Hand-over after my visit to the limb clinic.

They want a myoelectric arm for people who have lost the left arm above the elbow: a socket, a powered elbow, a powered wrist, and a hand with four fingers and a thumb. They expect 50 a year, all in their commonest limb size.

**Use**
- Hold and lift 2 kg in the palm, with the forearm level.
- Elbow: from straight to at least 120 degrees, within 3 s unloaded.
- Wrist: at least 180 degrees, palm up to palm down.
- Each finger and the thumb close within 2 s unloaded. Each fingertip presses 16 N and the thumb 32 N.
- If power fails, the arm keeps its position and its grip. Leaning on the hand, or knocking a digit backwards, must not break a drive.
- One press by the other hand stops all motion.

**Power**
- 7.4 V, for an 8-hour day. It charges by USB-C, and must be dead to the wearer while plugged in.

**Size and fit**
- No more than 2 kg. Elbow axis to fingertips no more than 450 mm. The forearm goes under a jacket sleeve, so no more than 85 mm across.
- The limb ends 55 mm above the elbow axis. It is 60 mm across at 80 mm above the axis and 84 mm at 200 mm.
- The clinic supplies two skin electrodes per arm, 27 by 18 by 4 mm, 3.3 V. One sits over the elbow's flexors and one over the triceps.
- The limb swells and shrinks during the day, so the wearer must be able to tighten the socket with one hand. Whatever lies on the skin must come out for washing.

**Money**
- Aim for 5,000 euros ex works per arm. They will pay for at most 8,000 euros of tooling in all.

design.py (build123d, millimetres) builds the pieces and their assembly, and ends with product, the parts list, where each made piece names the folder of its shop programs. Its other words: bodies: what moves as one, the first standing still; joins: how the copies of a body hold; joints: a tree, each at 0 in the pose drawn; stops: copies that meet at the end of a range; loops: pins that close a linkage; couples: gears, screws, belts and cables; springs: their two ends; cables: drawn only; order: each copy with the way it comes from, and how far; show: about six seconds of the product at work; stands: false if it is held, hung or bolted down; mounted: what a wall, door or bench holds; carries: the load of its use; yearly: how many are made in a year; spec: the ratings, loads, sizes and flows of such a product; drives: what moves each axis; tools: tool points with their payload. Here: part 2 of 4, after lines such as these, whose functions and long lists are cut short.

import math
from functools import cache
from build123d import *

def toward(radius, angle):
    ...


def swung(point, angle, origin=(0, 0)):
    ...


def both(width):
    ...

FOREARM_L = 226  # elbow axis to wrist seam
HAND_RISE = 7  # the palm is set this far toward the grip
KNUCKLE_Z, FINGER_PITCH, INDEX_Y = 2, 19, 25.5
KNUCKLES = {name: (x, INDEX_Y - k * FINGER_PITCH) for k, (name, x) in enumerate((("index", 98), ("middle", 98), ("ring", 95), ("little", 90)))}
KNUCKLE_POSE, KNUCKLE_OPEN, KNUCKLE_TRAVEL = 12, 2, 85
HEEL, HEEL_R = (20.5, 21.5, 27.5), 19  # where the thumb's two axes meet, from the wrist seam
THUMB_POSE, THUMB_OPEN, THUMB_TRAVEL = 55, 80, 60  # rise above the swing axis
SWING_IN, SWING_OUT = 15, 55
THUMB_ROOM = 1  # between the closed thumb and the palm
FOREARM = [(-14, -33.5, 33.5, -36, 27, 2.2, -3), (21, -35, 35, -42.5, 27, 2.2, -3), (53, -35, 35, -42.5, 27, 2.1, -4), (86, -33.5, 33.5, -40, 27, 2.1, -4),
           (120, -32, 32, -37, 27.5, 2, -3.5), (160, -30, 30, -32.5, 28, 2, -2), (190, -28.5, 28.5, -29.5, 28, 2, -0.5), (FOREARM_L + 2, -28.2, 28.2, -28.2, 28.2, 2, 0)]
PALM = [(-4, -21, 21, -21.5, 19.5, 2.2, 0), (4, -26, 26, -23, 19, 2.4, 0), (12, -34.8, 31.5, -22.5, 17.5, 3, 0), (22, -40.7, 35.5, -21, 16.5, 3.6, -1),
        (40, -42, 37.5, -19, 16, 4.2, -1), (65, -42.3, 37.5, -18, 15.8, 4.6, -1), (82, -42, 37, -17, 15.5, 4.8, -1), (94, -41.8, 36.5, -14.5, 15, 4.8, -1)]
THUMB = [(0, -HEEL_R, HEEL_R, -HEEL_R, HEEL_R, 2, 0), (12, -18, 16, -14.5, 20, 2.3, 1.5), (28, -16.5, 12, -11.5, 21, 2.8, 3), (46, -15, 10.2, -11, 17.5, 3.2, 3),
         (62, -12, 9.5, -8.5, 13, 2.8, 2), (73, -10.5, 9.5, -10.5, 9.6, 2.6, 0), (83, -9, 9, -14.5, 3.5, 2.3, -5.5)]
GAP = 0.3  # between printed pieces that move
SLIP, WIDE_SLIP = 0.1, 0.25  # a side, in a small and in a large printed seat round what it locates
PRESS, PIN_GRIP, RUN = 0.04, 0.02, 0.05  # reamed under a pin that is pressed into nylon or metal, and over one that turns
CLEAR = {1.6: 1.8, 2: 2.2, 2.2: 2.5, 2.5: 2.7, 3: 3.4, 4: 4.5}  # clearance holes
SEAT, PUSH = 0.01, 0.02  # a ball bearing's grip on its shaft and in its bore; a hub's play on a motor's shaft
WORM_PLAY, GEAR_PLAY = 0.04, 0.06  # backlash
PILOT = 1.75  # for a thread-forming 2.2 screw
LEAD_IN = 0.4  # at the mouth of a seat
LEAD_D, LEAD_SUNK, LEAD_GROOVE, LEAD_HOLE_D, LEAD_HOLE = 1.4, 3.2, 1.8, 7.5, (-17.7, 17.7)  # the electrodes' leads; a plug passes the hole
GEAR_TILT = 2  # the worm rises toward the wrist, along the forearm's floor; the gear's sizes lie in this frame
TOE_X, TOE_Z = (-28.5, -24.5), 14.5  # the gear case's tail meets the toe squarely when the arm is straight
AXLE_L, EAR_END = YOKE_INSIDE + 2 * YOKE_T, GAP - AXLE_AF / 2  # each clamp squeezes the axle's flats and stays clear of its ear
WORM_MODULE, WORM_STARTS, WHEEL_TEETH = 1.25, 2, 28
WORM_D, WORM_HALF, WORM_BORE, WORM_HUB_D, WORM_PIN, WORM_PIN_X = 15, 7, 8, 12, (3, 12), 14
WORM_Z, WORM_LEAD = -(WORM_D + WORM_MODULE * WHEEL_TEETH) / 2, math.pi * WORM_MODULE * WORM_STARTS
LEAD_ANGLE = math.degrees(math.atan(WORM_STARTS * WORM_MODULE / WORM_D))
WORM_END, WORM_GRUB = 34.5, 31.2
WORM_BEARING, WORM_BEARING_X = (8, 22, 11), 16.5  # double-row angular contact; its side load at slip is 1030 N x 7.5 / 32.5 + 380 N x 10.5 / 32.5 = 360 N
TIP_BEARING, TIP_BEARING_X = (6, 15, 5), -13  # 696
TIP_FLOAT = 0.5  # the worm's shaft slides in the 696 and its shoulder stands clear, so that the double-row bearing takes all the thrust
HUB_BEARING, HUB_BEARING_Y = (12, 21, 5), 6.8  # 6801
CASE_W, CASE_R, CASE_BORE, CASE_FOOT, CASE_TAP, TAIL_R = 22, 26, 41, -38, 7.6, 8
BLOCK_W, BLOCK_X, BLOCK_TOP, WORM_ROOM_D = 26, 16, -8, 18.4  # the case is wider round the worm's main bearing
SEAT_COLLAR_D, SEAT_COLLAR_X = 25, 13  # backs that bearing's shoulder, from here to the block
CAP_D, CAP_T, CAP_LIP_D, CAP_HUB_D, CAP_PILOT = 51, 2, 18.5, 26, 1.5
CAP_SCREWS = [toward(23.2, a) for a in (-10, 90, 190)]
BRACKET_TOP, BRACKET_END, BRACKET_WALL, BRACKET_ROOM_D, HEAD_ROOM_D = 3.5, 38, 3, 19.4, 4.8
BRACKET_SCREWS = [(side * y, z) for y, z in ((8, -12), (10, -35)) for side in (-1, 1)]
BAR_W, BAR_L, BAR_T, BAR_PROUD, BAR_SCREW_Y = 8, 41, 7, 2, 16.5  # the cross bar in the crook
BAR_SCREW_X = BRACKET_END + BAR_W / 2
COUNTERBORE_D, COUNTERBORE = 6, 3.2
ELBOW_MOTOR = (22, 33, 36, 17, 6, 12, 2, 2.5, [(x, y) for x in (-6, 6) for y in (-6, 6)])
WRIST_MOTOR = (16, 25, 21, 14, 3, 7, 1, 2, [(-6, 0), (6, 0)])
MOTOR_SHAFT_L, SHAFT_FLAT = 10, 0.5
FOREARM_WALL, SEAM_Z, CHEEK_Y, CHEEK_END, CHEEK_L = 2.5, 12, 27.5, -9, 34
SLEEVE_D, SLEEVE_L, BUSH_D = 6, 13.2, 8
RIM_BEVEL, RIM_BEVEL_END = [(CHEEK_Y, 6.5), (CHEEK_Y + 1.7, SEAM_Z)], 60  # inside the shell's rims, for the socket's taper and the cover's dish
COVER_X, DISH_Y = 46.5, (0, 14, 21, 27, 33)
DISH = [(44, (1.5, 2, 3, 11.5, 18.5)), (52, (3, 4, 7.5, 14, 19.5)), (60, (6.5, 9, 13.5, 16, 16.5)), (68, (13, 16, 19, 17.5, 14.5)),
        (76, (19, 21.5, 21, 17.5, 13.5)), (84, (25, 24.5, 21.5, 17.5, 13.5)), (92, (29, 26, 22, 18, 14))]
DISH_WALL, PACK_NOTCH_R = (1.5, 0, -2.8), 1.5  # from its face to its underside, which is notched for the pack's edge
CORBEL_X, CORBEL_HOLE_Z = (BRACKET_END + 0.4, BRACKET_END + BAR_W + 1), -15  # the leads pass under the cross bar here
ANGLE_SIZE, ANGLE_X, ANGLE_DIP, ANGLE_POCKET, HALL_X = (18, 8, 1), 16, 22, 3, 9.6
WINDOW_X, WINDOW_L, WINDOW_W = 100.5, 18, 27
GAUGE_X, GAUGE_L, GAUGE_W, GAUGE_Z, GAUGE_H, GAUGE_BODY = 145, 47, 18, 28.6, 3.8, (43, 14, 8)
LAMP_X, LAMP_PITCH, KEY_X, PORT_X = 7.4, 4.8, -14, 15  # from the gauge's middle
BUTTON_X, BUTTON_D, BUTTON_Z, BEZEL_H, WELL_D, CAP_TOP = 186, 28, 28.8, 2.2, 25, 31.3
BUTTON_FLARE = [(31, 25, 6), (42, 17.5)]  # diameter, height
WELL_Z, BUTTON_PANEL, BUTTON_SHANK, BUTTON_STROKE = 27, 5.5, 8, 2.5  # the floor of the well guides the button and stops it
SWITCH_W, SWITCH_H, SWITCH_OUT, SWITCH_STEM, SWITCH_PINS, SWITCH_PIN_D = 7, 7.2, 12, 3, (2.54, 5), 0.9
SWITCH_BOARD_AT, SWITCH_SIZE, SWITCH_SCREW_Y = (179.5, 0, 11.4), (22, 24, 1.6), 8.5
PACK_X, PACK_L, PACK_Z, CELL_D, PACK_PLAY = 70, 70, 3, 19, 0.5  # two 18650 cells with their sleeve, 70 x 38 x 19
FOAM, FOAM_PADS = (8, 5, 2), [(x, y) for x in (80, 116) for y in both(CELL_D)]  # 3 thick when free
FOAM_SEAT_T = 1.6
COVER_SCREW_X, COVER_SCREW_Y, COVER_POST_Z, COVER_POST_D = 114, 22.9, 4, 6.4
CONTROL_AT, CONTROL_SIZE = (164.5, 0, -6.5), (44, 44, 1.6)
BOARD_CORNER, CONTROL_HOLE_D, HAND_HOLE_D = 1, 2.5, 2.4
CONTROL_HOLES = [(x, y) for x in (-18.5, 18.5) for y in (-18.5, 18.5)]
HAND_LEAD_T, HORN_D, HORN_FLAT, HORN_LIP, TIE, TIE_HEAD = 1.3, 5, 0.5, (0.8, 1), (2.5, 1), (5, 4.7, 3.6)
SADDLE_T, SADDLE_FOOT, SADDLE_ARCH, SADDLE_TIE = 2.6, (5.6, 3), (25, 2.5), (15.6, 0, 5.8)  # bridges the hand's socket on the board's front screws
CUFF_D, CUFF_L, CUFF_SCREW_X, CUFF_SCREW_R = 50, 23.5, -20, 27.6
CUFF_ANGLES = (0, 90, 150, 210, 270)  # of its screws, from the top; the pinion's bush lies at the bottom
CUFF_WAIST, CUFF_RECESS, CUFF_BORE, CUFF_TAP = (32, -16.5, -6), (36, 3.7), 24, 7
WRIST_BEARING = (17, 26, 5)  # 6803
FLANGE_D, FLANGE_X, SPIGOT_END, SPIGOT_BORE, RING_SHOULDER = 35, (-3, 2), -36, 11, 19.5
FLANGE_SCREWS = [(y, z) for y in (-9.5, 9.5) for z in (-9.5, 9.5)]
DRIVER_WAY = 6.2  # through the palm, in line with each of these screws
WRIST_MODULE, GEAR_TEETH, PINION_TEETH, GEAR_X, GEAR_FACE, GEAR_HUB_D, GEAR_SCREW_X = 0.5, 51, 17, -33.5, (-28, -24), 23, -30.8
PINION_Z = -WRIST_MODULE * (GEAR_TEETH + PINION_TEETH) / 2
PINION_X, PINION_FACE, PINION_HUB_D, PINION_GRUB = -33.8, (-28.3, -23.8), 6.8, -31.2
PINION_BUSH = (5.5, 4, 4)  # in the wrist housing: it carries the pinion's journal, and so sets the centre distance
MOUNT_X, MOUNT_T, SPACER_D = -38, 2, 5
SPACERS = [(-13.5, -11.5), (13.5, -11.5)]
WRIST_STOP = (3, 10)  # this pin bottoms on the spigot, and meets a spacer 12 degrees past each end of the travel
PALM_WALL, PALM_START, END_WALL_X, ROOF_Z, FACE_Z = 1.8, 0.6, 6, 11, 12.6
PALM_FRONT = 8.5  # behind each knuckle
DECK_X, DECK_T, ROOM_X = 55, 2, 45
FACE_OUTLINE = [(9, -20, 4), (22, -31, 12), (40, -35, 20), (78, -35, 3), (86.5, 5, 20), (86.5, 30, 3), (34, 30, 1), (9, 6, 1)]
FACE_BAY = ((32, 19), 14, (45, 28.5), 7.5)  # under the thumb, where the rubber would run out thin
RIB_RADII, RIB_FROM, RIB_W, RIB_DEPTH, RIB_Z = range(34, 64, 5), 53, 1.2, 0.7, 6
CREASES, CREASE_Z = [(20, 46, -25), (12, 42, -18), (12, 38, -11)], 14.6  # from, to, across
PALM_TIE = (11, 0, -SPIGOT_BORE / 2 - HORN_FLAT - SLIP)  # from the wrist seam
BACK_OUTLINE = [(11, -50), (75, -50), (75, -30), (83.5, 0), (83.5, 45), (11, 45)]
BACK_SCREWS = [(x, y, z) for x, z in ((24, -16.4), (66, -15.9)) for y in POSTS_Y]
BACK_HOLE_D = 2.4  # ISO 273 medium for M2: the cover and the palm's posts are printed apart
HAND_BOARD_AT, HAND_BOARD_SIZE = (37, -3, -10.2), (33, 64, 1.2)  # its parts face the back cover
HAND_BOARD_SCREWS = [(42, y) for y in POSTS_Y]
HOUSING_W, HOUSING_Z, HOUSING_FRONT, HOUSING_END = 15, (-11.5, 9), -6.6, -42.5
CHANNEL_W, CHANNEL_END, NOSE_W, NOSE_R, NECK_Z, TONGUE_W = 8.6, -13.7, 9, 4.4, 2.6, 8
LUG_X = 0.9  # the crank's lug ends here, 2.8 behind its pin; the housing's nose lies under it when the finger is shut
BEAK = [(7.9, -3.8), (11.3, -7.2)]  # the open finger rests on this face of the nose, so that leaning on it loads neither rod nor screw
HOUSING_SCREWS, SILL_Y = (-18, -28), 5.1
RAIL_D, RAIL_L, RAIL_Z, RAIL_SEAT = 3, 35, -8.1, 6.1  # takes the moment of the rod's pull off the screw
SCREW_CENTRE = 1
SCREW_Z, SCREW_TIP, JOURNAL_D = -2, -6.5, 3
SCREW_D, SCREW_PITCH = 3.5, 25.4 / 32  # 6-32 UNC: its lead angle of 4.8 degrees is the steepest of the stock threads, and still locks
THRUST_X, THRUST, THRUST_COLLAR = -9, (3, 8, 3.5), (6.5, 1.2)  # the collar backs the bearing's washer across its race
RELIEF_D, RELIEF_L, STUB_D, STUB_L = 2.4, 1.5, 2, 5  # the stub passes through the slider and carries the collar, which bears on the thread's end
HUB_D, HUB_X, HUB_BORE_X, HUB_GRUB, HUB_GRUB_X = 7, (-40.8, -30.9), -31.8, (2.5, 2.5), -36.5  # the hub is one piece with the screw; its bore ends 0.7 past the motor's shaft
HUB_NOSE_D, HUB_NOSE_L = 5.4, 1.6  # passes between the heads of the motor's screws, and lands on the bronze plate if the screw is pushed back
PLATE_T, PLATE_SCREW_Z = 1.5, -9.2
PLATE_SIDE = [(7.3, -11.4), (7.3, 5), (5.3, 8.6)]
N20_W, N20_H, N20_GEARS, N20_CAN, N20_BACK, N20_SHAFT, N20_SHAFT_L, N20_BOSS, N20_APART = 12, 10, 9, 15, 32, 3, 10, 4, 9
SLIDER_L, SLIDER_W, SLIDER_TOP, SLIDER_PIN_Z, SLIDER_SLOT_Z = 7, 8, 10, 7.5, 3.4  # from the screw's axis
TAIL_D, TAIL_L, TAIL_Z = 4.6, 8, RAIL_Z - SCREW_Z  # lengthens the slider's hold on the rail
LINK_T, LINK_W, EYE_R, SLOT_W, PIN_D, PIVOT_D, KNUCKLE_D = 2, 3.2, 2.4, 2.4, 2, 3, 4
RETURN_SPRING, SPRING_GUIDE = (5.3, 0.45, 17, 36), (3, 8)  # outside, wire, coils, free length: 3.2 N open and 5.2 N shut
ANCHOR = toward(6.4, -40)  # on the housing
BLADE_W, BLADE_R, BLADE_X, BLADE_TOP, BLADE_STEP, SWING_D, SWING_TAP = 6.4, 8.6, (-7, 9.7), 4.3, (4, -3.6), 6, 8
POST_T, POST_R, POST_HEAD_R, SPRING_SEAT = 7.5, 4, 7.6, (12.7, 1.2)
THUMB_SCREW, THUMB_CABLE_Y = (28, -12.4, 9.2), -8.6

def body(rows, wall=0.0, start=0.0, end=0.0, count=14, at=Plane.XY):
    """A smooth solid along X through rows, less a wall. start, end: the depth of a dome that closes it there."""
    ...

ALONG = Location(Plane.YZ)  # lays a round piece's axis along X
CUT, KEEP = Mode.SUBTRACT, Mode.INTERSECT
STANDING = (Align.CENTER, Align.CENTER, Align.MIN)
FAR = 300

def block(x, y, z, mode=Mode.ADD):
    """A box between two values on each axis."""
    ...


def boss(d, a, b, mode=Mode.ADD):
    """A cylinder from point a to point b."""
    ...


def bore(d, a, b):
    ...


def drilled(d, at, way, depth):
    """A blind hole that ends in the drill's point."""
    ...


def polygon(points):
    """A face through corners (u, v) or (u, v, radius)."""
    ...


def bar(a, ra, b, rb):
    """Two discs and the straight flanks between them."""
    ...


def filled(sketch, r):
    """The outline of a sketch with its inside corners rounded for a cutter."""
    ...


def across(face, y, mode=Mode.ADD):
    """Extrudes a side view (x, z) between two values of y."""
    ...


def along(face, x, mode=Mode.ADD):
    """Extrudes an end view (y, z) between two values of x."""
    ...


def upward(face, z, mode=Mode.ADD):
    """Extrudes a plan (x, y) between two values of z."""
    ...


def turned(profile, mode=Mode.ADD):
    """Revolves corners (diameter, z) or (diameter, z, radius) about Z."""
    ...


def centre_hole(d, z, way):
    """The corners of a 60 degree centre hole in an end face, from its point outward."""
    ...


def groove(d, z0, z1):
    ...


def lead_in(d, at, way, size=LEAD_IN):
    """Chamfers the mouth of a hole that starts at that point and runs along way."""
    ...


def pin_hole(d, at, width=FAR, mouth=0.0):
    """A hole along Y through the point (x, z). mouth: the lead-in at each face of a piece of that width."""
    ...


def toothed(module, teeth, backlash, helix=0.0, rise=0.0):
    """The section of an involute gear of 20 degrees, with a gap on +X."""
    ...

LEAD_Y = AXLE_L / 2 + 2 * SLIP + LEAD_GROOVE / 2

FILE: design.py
def make_worm():
    depth, slope = 3, math.tan(math.radians(20)) / math.cos(math.radians(LEAD_ANGLE))
    root, tip, pitch = WORM_D / 2 - 1.2 * WORM_MODULE, WORM_D + 2 * WORM_MODULE, WORM_LEAD / WORM_STARTS
    half = pitch / 4 + WORM_PLAY / 4 - (WORM_D / 2 - root) * slope
    gap = Plane.XZ * polygon([(root, -half), (root + depth, -half - depth * slope), (root + depth, half + depth * slope), (root, half)])
    one_turn = Solid.sweep(gap, Wire([Edge.make_helix(WORM_LEAD, WORM_LEAD, WORM_D / 2)]), is_frenet=True)
    with BuildPart() as worm:
        turned([(WORM_BORE, -WORM_HALF), (tip - 2, -WORM_HALF), (tip, 1 - WORM_HALF), (tip, WORM_HALF - 1), (tip - 2, WORM_HALF), (WORM_BORE, WORM_HALF)])
        for k in range(-4, 3):
            add(Pos(0, 0, k * pitch) * one_turn, mode=CUT)
        turned([(WORM_BORE, WORM_HALF), (WORM_HUB_D - 0.2, WORM_HALF), (WORM_HUB_D - 0.2, WORM_BEARING_X), (WORM_BORE, WORM_BEARING_X)])
        pin_hole(WORM_PIN[0], (0, WORM_PIN_X))
    return worm.part


WORM_SHOULDER, TIP_SHOULDER_X = WORM_BEARING_X + WORM_BEARING[2], TIP_BEARING_X + TIP_BEARING[2]
TIP_JOURNAL_END = TIP_SHOULDER_X + TIP_FLOAT
WORM_SHAFT = [(TIP_BEARING[0] - 2 * LEAD_IN, TIP_BEARING_X), (TIP_BEARING[0] - SEAT, TIP_BEARING_X + LEAD_IN), (TIP_BEARING[0] - SEAT, TIP_JOURNAL_END), (WORM_BORE - 0.5, TIP_JOURNAL_END),
              (WORM_BORE - SEAT, TIP_JOURNAL_END + GAP), (WORM_BORE - SEAT, WORM_BEARING_X - GAP), (WORM_BEARING[0] + SEAT / 2, WORM_BEARING_X), (WORM_BEARING[0] + SEAT / 2, WORM_SHOULDER), (WORM_HUB_D, WORM_SHOULDER)]
WORM_BORE_L, WORM_CENTRE = WORM_END - BRACKET_END + MOTOR_SHAFT_L + 1.1, 2


def make_worm_shaft():
    with BuildPart() as shaft:
        turned([*centre_hole(WORM_CENTRE, TIP_BEARING_X, 1), *WORM_SHAFT, (WORM_HUB_D, WORM_END), (0, WORM_END)])
        drilled(ELBOW_MOTOR[4] + PUSH, (0, 0, WORM_END), (0, 0, -1), WORM_BORE_L)
        lead_in(ELBOW_MOTOR[4], (0, 0, WORM_END), (0, 0, -1), GAP)
        pin_hole(WORM_PIN[0], (0, WORM_PIN_X))
        bore(4, (0, 0, WORM_GRUB), (0, WORM_HUB_D, WORM_GRUB))  # M4
    return shaft.part


def case_outline():
    (x0, z0), (x1, z1) = (swung((-TOE_Z, z), -GEAR_TILT) for z in (0, CASE_FOOT))
    with BuildSketch(mode=Mode.PRIVATE) as outline:
        Circle(CASE_R)
        add(polygon([(x0, z0), (x1, CASE_FOOT, TAIL_R), (CASE_R, CASE_FOOT), (CASE_R, 0)]))
    return filled(outline.sketch, 5.2)


def case_barrel(play=0.0):
    """The end view of the case behind its block."""
    return bar((0, WORM_Z), CASE_W / 2 + play, (0, CASE_R), CASE_W / 2 + play)


CASE_SEATS = ((WORM_BEARING[1] + SEAT, WORM_BEARING_X), (WORM_ROOM_D, TIP_SHOULDER_X), (TIP_BEARING[1] - SEAT, TIP_BEARING_X), (TIP_BEARING[1] - 3, TIP_BEARING_X - 0.5))


def make_gear_case():
    with BuildPart() as collar:
        boss(SEAT_COLLAR_D, (SEAT_COLLAR_X, 0, WORM_Z), (BLOCK_X, 0, WORM_Z))
        pin_hole(2 * (CASE_R + GAP), (0, 0))  # clears the bearing caps
    with BuildPart() as case:
        across(case_outline(), both(CASE_W))
        along(case_barrel(), (-CASE_R, CASE_R), KEEP)
        with BuildSketch(mode=Mode.PRIVATE) as side:
            add(polygon([(BLOCK_X, BLOCK_TOP), (BLOCK_X, CASE_FOOT), (CASE_R, CASE_FOOT), (CASE_R, BLOCK_TOP)]))
            Circle(CASE_R + GAP, mode=CUT)
        across(side.sketch, both(BLOCK_W))
        add(collar.part)
        pin_hole(CASE_BORE, (0, 0), CASE_W, GAP)
        for point in CAP_SCREWS:
            pin_hole(2.5, point)  # M2.5
        for d, x in CASE_SEATS:
            bore(d, (CASE_R, 0, WORM_Z), (x, 0, WORM_Z))
        lead_in(WORM_BEARING[1], (CASE_R, 0, WORM_Z), (-1, 0, 0), GAP)
        add(Pos(0, 0, WORM_Z) * ALONG * Solid.make_cone(TIP_BEARING[1] / 2 - 0.1, TIP_BEARING[1] / 2 + LEAD_IN, 0.3, Plane.XY.offset(TIP_SHOULDER_X - 0.3)), mode=CUT)
        for y, z in BRACKET_SCREWS:
            drilled(3, (CASE_R, y, z), (-1, 0, 0), CASE_TAP)  # M3
    return case.part


CAP_SEAT = CASE_W / 2 - HUB_BEARING_Y  # its hub's length
CAP_OUTSIDE = [(CAP_HUB_D - 0.6, -CAP_SEAT), (CAP_HUB_D, 0.3 - CAP_SEAT), (CAP_HUB_D, -CAP_PILOT), (CASE_BORE - 0.83, -CAP_PILOT), (CASE_BORE - 0.03, LEAD_IN - CAP_PILOT), (CASE_BORE - 0.03, 0),
               (CAP_D, 0), (CAP_D, CAP_T - 0.3)]
CAP_INSIDE = [(HUB_BEARING[1] + 0.6, -CAP_SEAT), (HUB_BEARING[1] - SEAT, 0.3 - CAP_SEAT), (HUB_BEARING[1] - SEAT, HUB_BEARING[2] - CAP_SEAT), (CAP_LIP_D, HUB_BEARING[2] - CAP_SEAT), (CAP_LIP_D, CAP_T)]


def make_bearing_cap():
    with BuildPart() as cap:
        turned([*CAP_OUTSIDE, (CAP_D - 0.6, CAP_T), *CAP_INSIDE[::-1]])
        for x, y in CAP_SCREWS:
            bore(CLEAR[2.5], (x, y, 0), (x, y, CAP_T))
    return cap.part


def bracket_outline():
    side = BLOCK_W / 2
    return polygon([(-side, CASE_FOOT, 2), (side, CASE_FOOT, 2), (side, BRACKET_TOP), (-side, BRACKET_TOP)])


def bar_outline():
    side, under = BAR_L / 2, BRACKET_TOP - BAR_T
    return polygon([(-side, under), (side, under), (side, BRACKET_TOP, 1.5), (-side, BRACKET_TOP, 1.5)])


def make_motor_bracket():
    wall = BRACKET_END - BRACKET_WALL
    with BuildPart() as bracket:
        along(bracket_outline(), (CASE_R, BRACKET_END))
        block((CASE_R, BRACKET_END), both(FAR), (BRACKET_TOP - BAR_PROUD, BRACKET_TOP), CUT)
        along(bar_outline(), (BRACKET_END, BRACKET_END + BAR_W))
        for d, x in ((WORM_BEARING[1] + SEAT, WORM_SHOULDER), (BRACKET_ROOM_D, wall), (ELBOW_MOTOR[5] + RUN, BRACKET_END)):
            bore(d, (CASE_R, 0, WORM_Z), (x, 0, WORM_Z))
        lead_in(WORM_BEARING[1], (CASE_R, 0, WORM_Z), (1, 0, 0), GAP)
        lead_in(ELBOW_MOTOR[5], (BRACKET_END, 0, WORM_Z), (-1, 0, 0), GAP)
        for y, z in ELBOW_MOTOR[8]:
            bore(HEAD_ROOM_D, (WORM_SHOULDER, y, WORM_Z + z), (wall, y, WORM_Z + z))
            bore(CLEAR[2.5], (wall, y, WORM_Z + z), (BRACKET_END, y, WORM_Z + z))
        for y, z in BRACKET_SCREWS:
            bore(CLEAR[3], (CASE_R, y, z), (BRACKET_END, y, z))
        for y in both(2 * BAR_SCREW_Y):
            bore(CLEAR[3], (BAR_SCREW_X, y, BRACKET_TOP), (BAR_SCREW_X, y, BRACKET_TOP - BAR_T))
            bore(COUNTERBORE_D, (BAR_SCREW_X, y, BRACKET_TOP), (BAR_SCREW_X, y, BRACKET_TOP - COUNTERBORE))
        bore(CLEAR[4], (WORM_GRUB, 0, BRACKET_TOP), (WORM_GRUB, 0, WORM_Z))  # reaches the worm shaft's set screw
    return bracket.part


PIVOT_SLEEVE, SLEEVE_EDGE = (SLEEVE_D - PRESS - RUN, 4.1, SLEEVE_L), 0.2  # it still runs when its bush has closed up in the cheek


def sleeve(d, hole, length):
    with BuildPart() as tube:
        turned([(hole, 0), (d - 2 * SLEEVE_EDGE, 0), (d, SLEEVE_EDGE), (d, length - SLEEVE_EDGE), (d - 2 * SLEEVE_EDGE, length), (hole, length)])
    return tube.part


def make_pivot_sleeve():
    return sleeve(*PIVOT_SLEEVE)


# ---------------------------------------------------------------- Forearm
@cache
def forearm_body(wall=0.0):
    return body(FOREARM, wall)


def cuff_seat(angles):
    """The seat of the wrist housing, and holes for its radial screws at those angles from the top."""
    bore(CUFF_D + 2 * WIDE_SLIP, (FOREARM_L - CUFF_L - 1, 0, 0), (FOREARM_L + 3, 0, 0))
    for angle in angles:
        with Locations(Pos(FOREARM_L + CUFF_SCREW_X, 0, 0) * Rot(angle, 0, 0) * Pos(0, 0, CUFF_SCREW_R)):
            Cylinder(CLEAR[3] / 2, 8, mode=CUT)
            Cylinder(3.1, 3, align=STANDING, mode=CUT)


def pack_section(play):
    return bar((-CELL_D / 2 - play, PACK_Z), CELL_D / 2, (CELL_D / 2 + play, PACK_Z), CELL_D / 2)


GEAR_IN_ARM = Rot(0, -GEAR_TILT, 0)
ANGLE_IN_ARM = Rot(0, ANGLE_DIP, 0) * Pos(ANGLE_X, -CHEEK_Y - ANGLE_POCKET, 0) * Rot(-90, 0, 0)

def make_forearm_shell():
    rib_y, seat = BLOCK_W / 2 + 1.5, BRACKET_TOP - BAR_T
    with BuildPart() as gear_room:
        along(case_barrel(0.4), (-CASE_R, BLOCK_X))
        block((BLOCK_X - 0.4, BRACKET_END + 0.4), both(BLOCK_W + 0.8), (CASE_FOOT - 0.4, 0))
    with BuildPart() as corbels:  # they carry the cross bar
        for side in (-1, 1):
            along(polygon([(side * y, z) for y, z in ((BLOCK_W / 2, seat), (BLOCK_W / 2, seat - 8.5), (BAR_SCREW_Y, seat - 12), (BAR_SCREW_Y, -50), (40, -50), (40, seat))]), CORBEL_X)
            bore(4, (BAR_SCREW_X, side * BAR_SCREW_Y, seat), (BAR_SCREW_X, side * BAR_SCREW_Y, seat - 7.5))  # for an M3 insert
            bore(LEAD_HOLE_D, (BRACKET_END, side * LEAD_Y, CORBEL_HOLE_Z), (CORBEL_X[1], side * LEAD_Y, CORBEL_HOLE_Z))
    with BuildPart() as room:
        add(forearm_body(FOREARM_WALL))
        add(GEAR_IN_ARM * gear_room.part)
        add(GEAR_IN_ARM * corbels.part, mode=CUT)
        for side in (-1, 1):
            block((-20, CHEEK_L), (side * CHEEK_Y, side * 40), both(FAR), CUT)  # cheek
            for x in ((PACK_X - 2.5, PACK_X + 5), (PACK_X + PACK_L - 5, PACK_X + PACK_L + 2.2)):
                block(x, (side * rib_y, side * (CELL_D + 2.5)), (-50, PACK_Z + 3), CUT)  # battery saddle
            block((COVER_SCREW_X - 4, COVER_SCREW_X + 4), (side * (CELL_D + PACK_PLAY), side * 40), (-50, COVER_POST_Z), CUT)
        for x, y in CONTROL_HOLES:
            boss(6.5, (CONTROL_AT[0] + x, y, -50), (CONTROL_AT[0] + x, y, CONTROL_AT[2]), CUT)
        block((FOREARM_L - CUFF_L, FAR), both(FAR), both(FAR), CUT)
    with BuildPart() as shell:
        add(forearm_body())
        add(room.part, mode=CUT)
        across(polygon([(CHEEK_END, SEAM_Z, 9), (FOREARM_L, SEAM_Z), (FOREARM_L, -50), (CHEEK_END + 6, -50), (CHEEK_END, -6, 20)]), both(FAR), KEEP)
        along(polygon([*RIM_BEVEL, *((-y, z) for y, z in reversed(RIM_BEVEL))]), (CHEEK_END, RIM_BEVEL_END), CUT)
        cradle = (PACK_X - PACK_PLAY, PACK_X + PACK_L + PACK_PLAY)
        along(pack_section(PACK_PLAY), cradle, CUT)
        block(cradle, both(2 * (CELL_D + PACK_PLAY)), (PACK_Z, SEAM_Z), CUT)
        cuff_seat(CUFF_ANGLES[1:])
        pin_hole(BUSH_D - PRESS, (0, 0))  # reamed in line for the flanged bushes
        with BuildSketch(Plane(ANGLE_IN_ARM)):  # the angle board's pocket, and a groove for its lead
            RectangleRounded(ANGLE_SIZE[0] + 2 * WIDE_SLIP, ANGLE_SIZE[1] + 2 * WIDE_SLIP, BOARD_CORNER)
            Rectangle(CHEEK_L - ANGLE_X + 4, ANGLE_POCKET, align=(Align.MIN, Align.CENTER))
        extrude(amount=ANGLE_POCKET + 1, mode=CUT)
        for side in (-1, 1):
            bore(8.4, (0, side * (AXLE_L / 2 + SLEEVE_L - 0.4), 0), (0, side * 40, 0))
            bore(COVER_POST_D + 2 * GAP, (COVER_SCREW_X, side * COVER_SCREW_Y, COVER_POST_Z), (COVER_SCREW_X, side * COVER_SCREW_Y, SEAM_Z))  # locates the cover's post
            bore(CLEAR[2.5], (COVER_SCREW_X, side * COVER_SCREW_Y, -50), (COVER_SCREW_X, side * COVER_SCREW_Y, COVER_POST_Z))
            bore(5, (COVER_SCREW_X, side * COVER_SCREW_Y, -50), (COVER_SCREW_X, side * COVER_SCREW_Y, COVER_POST_Z - 4))
        for x, y in CONTROL_HOLES:
            bore(PILOT, (CONTROL_AT[0] + x, y, CONTROL_AT[2]), (CONTROL_AT[0] + x, y, CONTROL_AT[2] - 6))
    return shell.part


FOAM_Z, SWITCH_Z = PACK_Z + CELL_D / 2 + FOAM[2], SWITCH_BOARD_AT[2] + SWITCH_SIZE[2]


def above_dish():
    """All that lies above the cover's dish."""
    sections, places = [], [*(-y for y in DISH_Y[:0:-1]), *DISH_Y]
    for x, heights in DISH:
        line = [Vector(x, y, z) for y, z in zip(places, [*heights[:0:-1], *heights])]
        lid = Wire.make_polygon([line[-1], (x, places[-1], 50), (x, places[0], 50), line[0]], close=False)
        sections.append(Wire([Edge.make_spline(line, parameters=places), *lid.edges()]))
    return Solid.make_loft(sections)


def make_forearm_cover():
    dish, pack_end, pack_top = above_dish(), PACK_X - PACK_PLAY, PACK_Z + CELL_D / 2 + PACK_PLAY
    with BuildPart() as backing:
        add(Pos(DISH_WALL) * dish)
        add(forearm_body(FOREARM_WALL / 2), mode=KEEP)
        block((0, COVER_X), both(FAR), both(FAR), CUT)
        across(polygon([(pack_end, 0), (pack_end, pack_top, PACK_NOTCH_R), (WINDOW_X, pack_top), (WINDOW_X, 0)]), both(2 * (CELL_D + PACK_PLAY)), CUT)
    with BuildPart() as room:
        add(forearm_body(FOREARM_WALL))
        for x, y in FOAM_PADS:  # ribs over the pack, with its leads between them
            block((x - 1, x + 1), (math.copysign(abs(y) - FOAM[1] / 2, y), math.copysign(40, y)), (FOAM_Z, 50), CUT)
            block((x - FOAM[0] / 2, x + FOAM[0] / 2), (y - FOAM[1] / 2, y + FOAM[1] / 2), (FOAM_Z, FOAM_Z + FOAM_SEAT_T), CUT)
        block((FOREARM_L - CUFF_L, FAR), both(FAR), both(FAR), CUT)
        boss(BUTTON_D + 2, (BUTTON_X, 0, BUTTON_Z - BUTTON_PANEL), (BUTTON_X, 0, 50), CUT)
    with BuildPart() as turret:  # the button's bezel, on a boss that flares into the cover
        turned([(0, BUTTON_Z + BEZEL_H), (BUTTON_D, BUTTON_Z + BEZEL_H, 0.6), (BUTTON_D, BUTTON_Z), (BUTTON_D + 2 * GAP, BUTTON_Z), *BUTTON_FLARE, (0, BUTTON_FLARE[-1][1])])
    with BuildPart() as cover:
        add(forearm_body())
        add(Pos(BUTTON_X, 0, 0) * turret.part)
        with BuildSketch(Plane.XY.offset(GAUGE_Z)), Locations((GAUGE_X + 0.5, 0)):
            RectangleRounded(GAUGE_L + 4, GAUGE_W + 3.5, 3)
        extrude(amount=-4)
        add(room.part, mode=CUT)
        block((COVER_X, FOREARM_L), both(FAR), (SEAM_Z, 50), KEEP)
        add(backing.part)
        add(dish, mode=CUT)
        for side in (-1, 1):
            boss(5.5, (BUTTON_X, side * SWITCH_SCREW_Y, SWITCH_Z), (BUTTON_X, side * SWITCH_SCREW_Y, WELL_Z))
            bore(PILOT, (BUTTON_X, side * SWITCH_SCREW_Y, SWITCH_Z), (BUTTON_X, side * SWITCH_SCREW_Y, SWITCH_Z + 6))
            boss(COVER_POST_D, (COVER_SCREW_X, side * COVER_SCREW_Y, COVER_POST_Z), (COVER_SCREW_X, side * COVER_SCREW_Y, SEAM_Z + 2))
            bore(3.5, (COVER_SCREW_X, side * COVER_SCREW_Y, COVER_POST_Z), (COVER_SCREW_X, side * COVER_SCREW_Y, COVER_POST_Z + 5.5))  # for an M2.5 insert
        cuff_seat(CUFF_ANGLES[:1])
        bore(WELL_D, (BUTTON_X, 0, WELL_Z), (BUTTON_X, 0, 50))
        bore(BUTTON_SHANK + 2 * GAP, (BUTTON_X, 0, SEAM_Z), (BUTTON_X, 0, WELL_Z))
        lead_in(BUTTON_SHANK + 2 * GAP, (BUTTON_X, 0, WELL_Z), (0, 0, -1))
        with BuildSketch(Plane.XY.offset(SEAM_Z + 4)):
            with Locations((GAUGE_X, 0)):
                RectangleRounded(GAUGE_BODY[0] + 2 * SLIP, GAUGE_BODY[1] + 2 * SLIP, 2)
            with Locations((WINDOW_X, 0)):
                RectangleRounded(WINDOW_L, WINDOW_W, 7)
        extrude(amount=30, mode=CUT)
    return cover.part


def make_battery():
    with BuildPart() as pack:
        along(pack_section(0), (PACK_X, PACK_X + PACK_L))
        fillet(pack.edges().filter_by(lambda e: e.bounding_box().size.X < 1), 1)
        block((WINDOW_X - 8, WINDOW_X - 1), both(11), (PACK_Z, PACK_Z + CELL_D / 2 + 7))  # its keyed socket
    return pack.part


def make_battery_pad():
    with BuildPart() as pad:
        Box(*FOAM, align=(Align.CENTER, Align.CENTER, Align.MAX))
    return pad.part


def make_battery_plug():
    with BuildPart() as plug:
        block((WINDOW_X - 1, WINDOW_X + 7), both(10.2), (PACK_Z + CELL_D / 2 + 1, PACK_Z + CELL_D / 2 + 6.5))
        chamfer(plug.edges().filter_by(Axis.X).group_by(Axis.Z)[-1], 1)
    return plug.part


def gauge_lights():
    with BuildSketch(mode=Mode.PRIVATE) as lights:
        with Locations(*((LAMP_X - k * LAMP_PITCH, 0) for k in range(4))):
            Circle(1.1)
        with Locations((KEY_X, 0)):
            Circle(3.3)
            Circle(1.8, mode=CUT)
    return lights.sketch


def make_gauge():
    length, width, depth = GAUGE_BODY
    with BuildPart() as gauge:
        with BuildSketch():
            RectangleRounded(GAUGE_L, GAUGE_W, 4.5)
        extrude(amount=GAUGE_H)
        fillet(gauge.edges().group_by(Axis.Z)[-1], 1.5)
        with BuildSketch():
            RectangleRounded(length, width, 2)
        extrude(amount=-depth)
        with BuildSketch(Plane.XY.offset(GAUGE_H)), Locations((-5, 0)):
            RectangleRounded(32, 12, 3)
        extrude(amount=-1, mode=CUT)
        with BuildSketch(Plane.XY.offset(GAUGE_H)), Locations((PORT_X, 0)):  # USB-C
            SlotOverall(8.9, 3.3, rotation=90)
            Rectangle(0.7, 6.6, mode=CUT)
        extrude(amount=-6.5, mode=CUT)
    return gauge.part


def make_gauge_face():
    with BuildPart() as face:
        with BuildSketch(Plane.XY.offset(GAUGE_H - 1)), Locations((-5, 0)):
            RectangleRounded(31.6, 11.6, 2.8)
        extrude(amount=0.9)
        block((KEY_X - 3.3, LAMP_X + 1.1), both(6.6), (GAUGE_H - 1, GAUGE_H - 0.6), CUT)
        upward(gauge_lights(), (0, GAUGE_H), CUT)
        boss(3.6, (KEY_X, 0, GAUGE_H - 0.6), (KEY_X, 0, GAUGE_H - 0.1), CUT)
    return face.part


def make_gauge_lights():
    with BuildPart() as guide:
        block((KEY_X - 3.3, LAMP_X + 1.1), both(6.6), (GAUGE_H - 1, GAUGE_H - 0.6))
        upward(gauge_lights(), (GAUGE_H - 0.6, GAUGE_H))
        bore(3.6, (KEY_X, 0, 0), (KEY_X, 0, GAUGE_H))
    return guide.part


def make_power_button():
    d, under, foot = WELL_D - 2 * GAP, WELL_Z + BUTTON_STROKE, SWITCH_Z + SWITCH_H + BUTTON_STROKE + 2 * SLIP
    with BuildPart() as button:
        turned([(0, foot), (BUTTON_SHANK - 2 * GAP, foot), (BUTTON_SHANK, foot + GAP), (BUTTON_SHANK, under), (d, under), (d, CAP_TOP - 0.2, 0.4), (0, CAP_TOP)])
        block(both(SWITCH_STEM + 4 * SLIP), both(SWITCH_STEM + 4 * SLIP), (foot, SWITCH_Z + SWITCH_OUT), CUT)
    return button.part


def board(size, holes=(), d=CONTROL_HOLE_D):
    with BuildPart() as laminate:
        with BuildSketch():
            RectangleRounded(size[0], size[1], BOARD_CORNER)
        extrude(amount=size[2])
        for x, y in holes:
            bore(d, (x, y, 0), (x, y, size[2]))
    return laminate.part


def make_control_board():
    return board(CONTROL_SIZE, CONTROL_HOLES)


SWITCH_X = BUTTON_X - SWITCH_BOARD_AT[0]
SWITCH_HOLES = [(SWITCH_X, y) for y in both(2 * SWITCH_SCREW_Y)]


def make_switch_board():
    with BuildPart() as laminate:
        add(board(SWITCH_SIZE, SWITCH_HOLES))
        with Locations((SWITCH_X, 0)), GridLocations(*SWITCH_PINS, 3, 2):
            Hole(SWITCH_PIN_D / 2)
    return laminate.part


def make_angle_board():
    return board(ANGLE_SIZE)


def tie_horn(root):
    """A horn along X from that far behind its tie. The lead lies on its flat, and a lip keeps the tie on."""
    (high, thick), neck = HORN_LIP, TIE[0] / 2 + GAP
    with BuildPart(mode=Mode.PRIVATE) as horn:
        boss(HORN_D, (-root, 0, 0), (neck, 0, 0))
        block((neck, neck + thick), both(HORN_D + 2 * high), (-HORN_D / 2, HORN_FLAT))
        block(both(FAR), both(FAR), (HORN_FLAT, FAR), CUT)
    return horn.part


def make_lead_saddle():
    (x, y), (foot_d, foot_t), (span, clear), top = CONTROL_HOLES[-1], SADDLE_FOOT, SADDLE_ARCH, SADDLE_TIE[2] + HORN_FLAT
    half = [(0, clear), (span / 2, clear), (span / 2 + 2, 0), (y, 0), (y, foot_t), (y - foot_d / 2 + GAP, foot_t), (span / 2 + 1, top), (0, top)]
    with BuildPart() as saddle:
        for side in (-1, 1):
            along(polygon([(side * u, z) for u, z in half]), (x - SADDLE_T / 2, x + SADDLE_T / 2))
            boss(foot_d, (x, side * y, 0), (x, side * y, foot_t))
            bore(CLEAR[2.2], (x, side * y, 0), (x, side * y, foot_t))
        add(Pos(SADDLE_TIE) * Rot(0, 0, 180) * tie_horn(x - SADDLE_TIE[0]))
    return saddle.part


# ---------------------------------------------------------------- Wrist
CUFF_SEAT, CUFF_SEATS_X = WRIST_BEARING[1] - SEAT, (-CUFF_RECESS[1] - WRIST_BEARING[2], WRIST_BEARING[2] - CUFF_L)
CUFF_FRONT = [(CUFF_RECESS[0], 0), (CUFF_RECESS[0], -CUFF_RECESS[1]), (CUFF_SEAT + 0.6, -CUFF_RECESS[1]), (CUFF_SEAT, -CUFF_RECESS[1] - 0.3), (CUFF_SEAT, CUFF_SEATS_X[0]), (CUFF_BORE, CUFF_SEATS_X[0])]
CUFF_REAR = [(CUFF_SEAT + 0.6, -CUFF_L), (CUFF_SEAT, 0.3 - CUFF_L), (CUFF_SEAT, CUFF_SEATS_X[1]), (CUFF_BORE, CUFF_SEATS_X[1])]
CUFF_OUTSIDE = [(CUFF_D - 0.6, 0), (CUFF_D, -0.3), (CUFF_D, 0.8 - CUFF_L), (CUFF_D - 1.6, -CUFF_L)]
BUSH_SEAT = PINION_BUSH[2] + 0.6


def make_wrist_housing():
    with BuildPart() as housing:
        turned([*CUFF_OUTSIDE, *CUFF_REAR, *CUFF_FRONT[::-1]])
        groove(*CUFF_WAIST)
        for angle in CUFF_ANGLES:
            drilled(3, (*toward(CUFF_D / 2, 90 + angle), CUFF_SCREW_X), (*toward(-1, 90 + angle), 0), CUFF_TAP)  # M3
        drilled(PINION_BUSH[0] - PIN_GRIP, (0, PINION_Z, -CUFF_L), (0, 0, 1), BUSH_SEAT)
        lead_in(PINION_BUSH[0], (0, PINION_Z, -CUFF_L), (0, 0, 1), GAP)
        for y, z in SPACERS:
            bore(2.5, (y, z, -CUFF_L), (y, z, CUFF_WAIST[1]))  # M2.5
    return housing.part


SPIGOT_PROFILE = [(WRIST_BEARING[0] - 1, SPIGOT_END), (WRIST_BEARING[0] + SEAT, SPIGOT_END + 0.5), (WRIST_BEARING[0] + SEAT, -CUFF_RECESS[1]), (RING_SHOULDER, -CUFF_RECESS[1]), (RING_SHOULDER, FLANGE_X[0]),
                  (FLANGE_D, FLANGE_X[0]), (FLANGE_D, FLANGE_X[1] - 0.5), (FLANGE_D - 1, FLANGE_X[1])]
SPIGOT_GROOVE, GEAR_BORE = (16.2, GEAR_X - 1.1, GEAR_X), WRIST_BEARING[0] + 3 * SEAT  # DIN 471


def make_wrist_spigot():
    with BuildPart() as spigot:
        turned([(SPIGOT_BORE, SPIGOT_END), *SPIGOT_PROFILE, (SPIGOT_BORE, FLANGE_X[1])])
        groove(*SPIGOT_GROOVE)
        for y, z in FLANGE_SCREWS:
            bore(3, (y, z, FLANGE_X[0]), (y, z, FLANGE_X[1]))  # M3
        bore(2.5, (0, 0, GEAR_SCREW_X), (0, FLANGE_D, GEAR_SCREW_X))  # M2.5
    return spigot.part


GEAR_HUB, GEAR_NOSE = [(GEAR_HUB_D, GEAR_X), (GEAR_HUB_D, GEAR_FACE[0])], [(RING_SHOULDER, -CUFF_L), (RING_SHOULDER, GEAR_FACE[1])]


def make_wrist_gear():
    with BuildPart() as gear:
        upward(toothed(WRIST_MODULE, GEAR_TEETH, GEAR_PLAY), GEAR_FACE)
        turned([(0, GEAR_X), *GEAR_HUB, *GEAR_NOSE[::-1], (0, -CUFF_L)])
        bore(GEAR_BORE, (0, 0, GEAR_X), (0, 0, 0))
        lead_in(GEAR_BORE, (0, 0, -CUFF_L), (0, 0, -1), GAP)
        bore(CLEAR[2.5], (0, 0, GEAR_SCREW_X), (0, GEAR_HUB_D, GEAR_SCREW_X))
        bore(WRIST_STOP[0] - PIN_GRIP, (0, 0, GEAR_SCREW_X), (GEAR_HUB_D, 0, GEAR_SCREW_X))
    return gear.part


PINION_END, PINION_BORE_L = PINION_BUSH[2] - CUFF_L, MOUNT_X + MOTOR_SHAFT_L - PINION_X + 1
PINION_JOURNAL = [(PINION_BUSH[1] - 0.83, PINION_END), (PINION_BUSH[1] - 0.03, PINION_END - LEAD_IN), (PINION_BUSH[1] - 0.03, PINION_FACE[1])]


def make_wrist_pinion():
    with BuildPart() as pinion:
        upward(toothed(WRIST_MODULE, PINION_TEETH, GEAR_PLAY), PINION_FACE)
        turned([(0, PINION_END), *PINION_JOURNAL, (PINION_HUB_D, PINION_FACE[1]), (PINION_HUB_D, PINION_X), (0, PINION_X)])
        drilled(WRIST_MOTOR[4] + PUSH, (0, 0, PINION_X), (0, 0, 1), PINION_BORE_L)
        bore(2.5, (0, 0, PINION_GRUB), (0, PINION_HUB_D, PINION_GRUB))  # M2.5
    return pinion.part


def make_wrist_motor_plate():
    with BuildPart() as plate:
        with BuildSketch():
            for y, z in SPACERS:
                add(bar((y, z), 4, (0, PINION_Z), 7.2))
            with Locations(*SPACERS):
                Circle(CLEAR[2.5] / 2, mode=CUT)
            with Locations((0, PINION_Z)):
                Circle(WRIST_MOTOR[5] / 2 + 0.05, mode=CUT)
                with Locations(*WRIST_MOTOR[8]):
                    Circle(CLEAR[2] / 2, mode=CUT)
        extrude(amount=MOUNT_T)
    return plate.part


SPACER_L = -CUFF_L - MOUNT_X - MOUNT_T


def make_wrist_spacer():
    return sleeve(SPACER_D, CLEAR[2.5], SPACER_L)


# ---------------------------------------------------------------- Palm
CUFF_IN_HAND = Rot(0, HAND_RISE, 0)
HEEL_IN_HAND = (CUFF_IN_HAND * Pos(HEEL)).position
DECK_Z = KNUCKLE_Z + HOUSING_Z[0] - DECK_T
HAND_BOARD = Pos(HAND_BOARD_AT) * Rot(180, 0, 0)
BACK_BOSS = 1.6  # under the heads of the back cover's screws
DECK_SCREWS = [(x + dx, y - math.copysign(SILL_Y, y)) for x, y in KNUCKLES.values() for dx in HOUSING_SCREWS]


@cache
def palm_body(wall=0.0):
    return body(PALM, wall, count=16)


def housing_section(play=0.0):
    """The end view of a drive housing; it stands on its floor."""
    side, top = HOUSING_W / 2 + play, HOUSING_Z[1] + play
    return polygon([(-side, HOUSING_Z[0]), (side, HOUSING_Z[0]), (side, top - 4), (side - 2.2, top), (2.2 - side, top), (-side, top - 4)])


def plate_screw_room():
    """The end view of the room for the heads of a motor plate's screws."""
    side, top = HOUSING_W / 2, PLATE_SCREW_Z + 2.4
    return polygon([(-side, HOUSING_Z[0]), (side, HOUSING_Z[0]), (side, top), (-side, top)])


def behind_wrist(x):
    """All that lies behind a plane square to the wrist's axis."""
    return CUFF_IN_HAND * Solid.make_box(50, FAR, FAR, Plane((x - 50, -FAR / 2, -FAR / 2)))


def back_outline(play):
    return Face(polygon(BACK_OUTLINE).outer_wire().offset_2d(play)) if play else polygon(BACK_OUTLINE)


@cache
def thumb_hollow():
    """The room that the root of the closed thumb needs at the ends and in the middle of its swing."""
    root = Rot(0, THUMB_TRAVEL - THUMB_OPEN, 0) * body(THUMB[:4], -THUMB_ROOM, count=8)
    return [CUFF_IN_HAND * Pos(HEEL) * Rot(-swing, 0, 0) * root for swing in (-SWING_IN, (SWING_OUT - SWING_IN) / 2, SWING_OUT)]


@cache
def palm_ribs():
    """The grooves between the grip's ribs: arcs round the thumb's heel, which run on over the palm's edge."""
    with BuildPart(mode=Mode.PRIVATE) as grooves:
        with BuildSketch(Plane.XY.offset(RIB_Z)):
            with Locations((HEEL_IN_HAND.X, HEEL_IN_HAND.Y)):
                for radius in reversed(RIB_RADII):
                    Circle(radius + RIB_W / 2)
                    Circle(radius - RIB_W / 2, mode=CUT)
            with Locations((RIB_FROM, 0)):
                Rectangle(FAR, FAR, align=(Align.MIN, Align.CENTER), mode=KEEP)
        extrude(amount=20)
        add(palm_body(RIB_DEPTH), mode=CUT)
    return grooves.part


def make_palm():
    with BuildPart() as room:
        add(palm_body(PALM_WALL))
        across(polygon([(-10, ROOF_Z), (ROOM_X, ROOF_Z), (ROOM_X, KNUCKLE_Z + HOUSING_Z[0]), (DECK_X, KNUCKLE_Z + HOUSING_Z[0]), (DECK_X, -40), (-10, -40)]), both(FAR), KEEP)
        add(behind_wrist(END_WALL_X), mode=CUT)
    with BuildPart() as palm:
        add(palm_body())
        add(room.part, mode=CUT)
        add(behind_wrist(PALM_START), mode=CUT)
        front = [(x - PALM_FRONT, y + k * FINGER_PITCH / 2.4) for x, y in KNUCKLES.values() for k in (1, -1)]
        upward(polygon([(front[0][0], 50), *front, (front[-1][0], -50), (120, -50), (120, 50)]), both(FAR), CUT)
        upward(back_outline(2 * SLIP), (-40, DECK_Z), CUT)
        upward(polygon(FACE_OUTLINE), (FACE_Z, 40), CUT)
        add(palm_ribs(), mode=CUT)
        for x, y in KNUCKLES.values():  # a tunnel for each drive, with a shoulder to stop on
            along(Pos(y, KNUCKLE_Z) * housing_section(2 * SLIP), (x + HOUSING_END, x), CUT)
            extrude(Plane.YZ.offset(x - PALM_FRONT - 1) * Pos(y, KNUCKLE_Z) * housing_section(2 * SLIP), 1.5, taper=-25, mode=CUT)  # lead-in
            block((ROOM_X - 1, x + HOUSING_END), (y - N20_W / 2 - 0.4, y + N20_W / 2 + 0.4), (KNUCKLE_Z + HOUSING_Z[0], KNUCKLE_Z + SCREW_Z + N20_H / 2 + 0.5), CUT)
            along(Pos(y, KNUCKLE_Z) * plate_screw_room(), (x + HOUSING_END - 2.2, x + HOUSING_END), CUT)
        for x, y in DECK_SCREWS:
            bore(CLEAR[2.2], (x, y, DECK_Z), (x, y, KNUCKLE_Z))
        for x, y in HAND_BOARD_SCREWS:
            boss(5.5, (x, y, HAND_BOARD_AT[2]), (x, y, ROOF_Z + 0.5))
            block((BACK_SCREWS[0][0], x), (y - 1, y + 1), (HAND_BOARD_AT[2] + 2, ROOF_Z + 0.5))  # rib between the motors
            bore(PILOT, (x, y, HAND_BOARD_AT[2]), (x, y, HAND_BOARD_AT[2] + 6.5))
        for x, y, z in BACK_SCREWS:  # posts with M2 inserts; the rear ones carry the board
            foot, top = (HAND_BOARD_AT[2], ROOF_Z + 0.5) if x < DECK_X else (z + BACK_BOSS, DECK_Z + 0.5)
            boss(6, (x, y, foot), (x, y, top))
            bore(3, (x, y, foot), (x, y, foot + 4.4))
        with Locations(HEEL_IN_HAND):
            Sphere(HEEL_R + 0.5, rotation=(0, 90, 0), mode=CUT)
        for room in thumb_hollow():
            add(room, mode=CUT)
        with Locations(CUFF_IN_HAND * ALONG):
            Cylinder(FLANGE_D / 2 + WIDE_SLIP, 2 * FLANGE_X[1], mode=CUT)  # pilot on the wrist's flange
            Cylinder(SPIGOT_BORE / 2, 2 * END_WALL_X + 1, mode=CUT)
            with Locations(*FLANGE_SCREWS):
                Cylinder(CLEAR[3] / 2, 2 * END_WALL_X + 1, mode=CUT)
            with Locations(*((y, z, END_WALL_X) for y, z in FLANGE_SCREWS)):
                Cylinder(DRIVER_WAY / 2, FAR, align=STANDING, mode=CUT)
            with Locations((FLANGE_SCREWS[-1][0] - POST_R - GAP, 0, END_WALL_X)):  # the thumb post drops in here
                Box(HEEL[1] - 2, 30, POST_T + GAP, align=Align.MIN, mode=CUT)
        add(CUFF_IN_HAND * Pos(PALM_TIE) * tie_horn(PALM_TIE[0] - END_WALL_X + 1))
    return palm.part

def make_back_cover():
    with BuildPart() as room:
        add(palm_body(PALM_WALL))
        for x, y, z in BACK_SCREWS:
            boss(6.6, (x, y, -40), (x, y, z + BACK_BOSS), CUT)
    with BuildPart() as cover:
        add(palm_body())
        add(room.part, mode=CUT)
        upward(back_outline(0), (-40, DECK_Z), KEEP)
        for x, y, z in BACK_SCREWS:
            if x < DECK_X:
                boss(5, (x, y, z), (x, y, HAND_BOARD_AT[2] - HAND_BOARD_SIZE[2]))
            bore(BACK_HOLE_D, (x, y, z), (x, y, 0))
            bore(4.4, (x, y, -40), (x, y, z))
    return cover.part


def make_palm_face():
    heel = (HEEL_IN_HAND.X, HEEL_IN_HAND.Y)
    with BuildPart() as face:
        add(palm_body())
        with BuildSketch(Plane.XY.offset(FACE_Z)):
            add(polygon(FACE_OUTLINE))
            with Locations(heel):
                Circle(HEEL_R - 0.5, mode=CUT)
            add(bar(*FACE_BAY), mode=CUT)
            with Locations((10, 3)):
                Rectangle(16, 30, align=(Align.CENTER, Align.MIN), mode=CUT)  # clears the thumb post
        extrude(amount=20, mode=KEEP)
        add(palm_ribs(), mode=CUT)
        with BuildSketch(Plane.XY.offset(CREASE_Z)):
            for x0, x1, y in CREASES:
                add(bar((x0, y - 1), RIB_W / 2, (x1, y), RIB_W / 2))
        extrude(amount=10, mode=CUT)
        for room in thumb_hollow():
            add(room, mode=CUT)
    return face.part


HAND_BOARD_HOLES = [(x - HAND_BOARD_AT[0], HAND_BOARD_AT[1] - y) for x, y, *_ in HAND_BOARD_SCREWS + BACK_SCREWS[:2]]


def make_hand_board():
    return board(HAND_BOARD_SIZE, HAND_BOARD_HOLES, HAND_HOLE_D)


# ---------------------------------------------------------------- Digit drive
COLLAR_X = (THRUST_X - THRUST[2] - THRUST_COLLAR[1], THRUST_X - THRUST[2])
THREAD_X = (HUB_X[1] + RELIEF_L, COLLAR_X[0])


def housing_body():
    """The channel in which the slider runs, with the seat of the thrust bearing."""
    plate = HOUSING_END + PLATE_T
    along(housing_section(), (plate, HOUSING_FRONT))
    along(bar((0, SCREW_Z), CHANNEL_W / 2, (0, RAIL_Z), TAIL_D / 2 + GAP), (plate, CHANNEL_END), CUT)
    bore(CHANNEL_W, (CHANNEL_END, 0, SCREW_Z), (THRUST_X, 0, SCREW_Z))
    block((plate, THRUST_X), both(CHANNEL_W), (SCREW_Z, 20), CUT)
    block((plate, THRUST_X), both(2), (RAIL_Z, SCREW_Z), CUT)
    block((-PALM_FRONT, 0), both(FAR), (NECK_Z, 20), CUT)
    block((THRUST_X, 0), both(CHANNEL_W), (NECK_Z, 20), CUT)
    block((plate, plate + 1.8), both(N20_APART + 3.6), (SCREW_Z - 2, SCREW_Z + 2), CUT)  # heads of the motor's screws
    for y in both(2 * SILL_Y):
        bore(PILOT, (plate, y, PLATE_SCREW_Z), (plate + 6, y, PLATE_SCREW_Z))


def front_seats(end):
    """The holes for the rail and for the lead screw's journal."""
    drilled(RAIL_D - PRESS, (CHANNEL_END, 0, RAIL_Z), (1, 0, 0), RAIL_SEAT)
    bore(JOURNAL_D + RUN, (THRUST_X, 0, SCREW_Z), (end, 0, SCREW_Z))


def on_beak(share):
    return tuple(a + share * (b - a) for a, b in zip(*BEAK))


def make_finger_housing():
    top, chin = LUG_X - SLIP, HOUSING_Z[0] + 0.8
    with BuildPart() as housing:
        housing_body()
        across(polygon([(HOUSING_FRONT, -0.5), (HOUSING_FRONT, NECK_Z), (HOUSING_FRONT - 1, NECK_Z)]), both(FAR), CUT)  # clears the closed finger
        with BuildSketch(mode=Mode.PRIVATE) as nose:
            add(bar((0, 0), NOSE_R, ANCHOR, EYE_R))
            add(polygon([(-PALM_FRONT, top), (0, top), swung(on_beak(-0.5), KNUCKLE_OPEN), (*swung(on_beak(1.25), KNUCKLE_OPEN), 1.2), (BEAK[0][0], chin, 6), (-PALM_FRONT, chin)]))
        across(nose.sketch, both(NOSE_W))
        block((-NOSE_R - GAP, 20), both(SLOT_W), (ANCHOR[1] - EYE_R - GAP, FAR), CUT)
        front_seats(-NOSE_R)
        pin_hole(KNUCKLE_D + RUN, (0, 0))
        pin_hole(PIN_D - PRESS, ANCHOR, NOSE_W, GAP)
        for x in HOUSING_SCREWS:  # on both sides, so that one housing serves every finger
            for y in both(2 * SILL_Y):
                bore(PILOT, (x, y, HOUSING_Z[0]), (x, y, HOUSING_Z[0] + 5.2))
    return housing.part


def make_thumb_housing():
    with BuildPart() as housing:
        housing_body()
        for side in (-1, 1):
            across(bar((0, 0), 5, (-10, SCREW_Z), 4.5), (side * (CHANNEL_W / 2), side * HOUSING_W / 2))
            boss(9, (0, side * (BLADE_W / 2 + GAP), 0), (0, side * HOUSING_W / 2, 0))
        bore(PILOT, (-THUMB_SCREW[0], -HOUSING_W, -THUMB_SCREW[2]), (-THUMB_SCREW[0], 0, -THUMB_SCREW[2]))
        bore(1.6, (THRUST_X, 0, RAIL_Z), (HOUSING_FRONT, 0, RAIL_Z))  # lets the rail be driven out
        front_seats(HOUSING_FRONT)
        pin_hole(KNUCKLE_D - PRESS, (0, 0), HOUSING_W, GAP)
    return housing.part


PLATE_HOLES = [(0, TAIL_Z, RAIL_D + RUN), (0, SLIDER_PIN_Z, SPRING_GUIDE[0] - PIN_GRIP), *((y, PLATE_SCREW_Z - SCREW_Z, CLEAR[2.2]) for y in both(2 * SILL_Y))]


def make_motor_plate():
    with BuildPart() as plate:
        with BuildSketch():
            add(polygon([(side * y, z - SCREW_Z, 1) for side in (1, -1) for y, z in PLATE_SIDE[::side]]))
            Circle(N20_BOSS / 2 + SLIP, mode=CUT)
            with GridLocations(N20_APART, 0, 2, 1):
                Circle(CLEAR[1.6] / 2, mode=CUT)
        extrude(amount=PLATE_T)
        for y, z, d in PLATE_HOLES:
            bore(d, (y, z, 0), (y, z, PLATE_T))
    return plate.part


SCREW_END = COLLAR_X[0] + STUB_L
SCREW_HUB = [(HUB_NOSE_D, HUB_X[0]), (HUB_NOSE_D, HUB_X[0] + HUB_NOSE_L), (HUB_D, HUB_X[0] + HUB_NOSE_L), (HUB_D, HUB_X[1])]
SCREW_SHANK = [(STUB_D - 0.5, SCREW_END), (STUB_D - 2 * PUSH, SCREW_END - 0.25), (STUB_D - 2 * PUSH, COLLAR_X[0]), (SCREW_D, COLLAR_X[0]), (SCREW_D, HUB_X[1])]


def make_lead_screw():
    with BuildPart() as screw:
        turned([*centre_hole(SCREW_CENTRE, SCREW_END, -1), *SCREW_SHANK, *SCREW_HUB[::-1], (0, HUB_X[0])])
        groove(RELIEF_D, HUB_X[1], THREAD_X[0])
        bore(N20_SHAFT + PUSH, (0, 0, HUB_X[0]), (0, 0, HUB_BORE_X))
        lead_in(N20_SHAFT, (0, 0, HUB_X[0]), (0, 0, 1), GAP)
        bore(HUB_GRUB[0], (0, 0, HUB_GRUB_X), (0, HUB_D, HUB_GRUB_X))  # M2.5, over the shaft's flat
    return screw.part


COLLAR_PROFILE = [(JOURNAL_D - 0.5, SCREW_TIP), (JOURNAL_D, SCREW_TIP - GAP), (JOURNAL_D, COLLAR_X[1]), (THRUST_COLLAR[0], COLLAR_X[1]), (THRUST_COLLAR[0], COLLAR_X[0])]


def make_thrust_collar():
    with BuildPart() as collar:
        turned([(STUB_D, SCREW_TIP), *COLLAR_PROFILE, (STUB_D, COLLAR_X[0])])
    return collar.part


def slider_outline():
    side = SLIDER_W / 2
    with BuildSketch(mode=Mode.PRIVATE) as outline:
        add(bar((0, 0), side, (0, TAIL_Z), TAIL_D / 2))
        add(polygon([(-side, 0), (side, 0), (side, SLIDER_TOP, 0.6), (-side, SLIDER_TOP, 0.6)]))
    return outline.sketch.faces()[0]
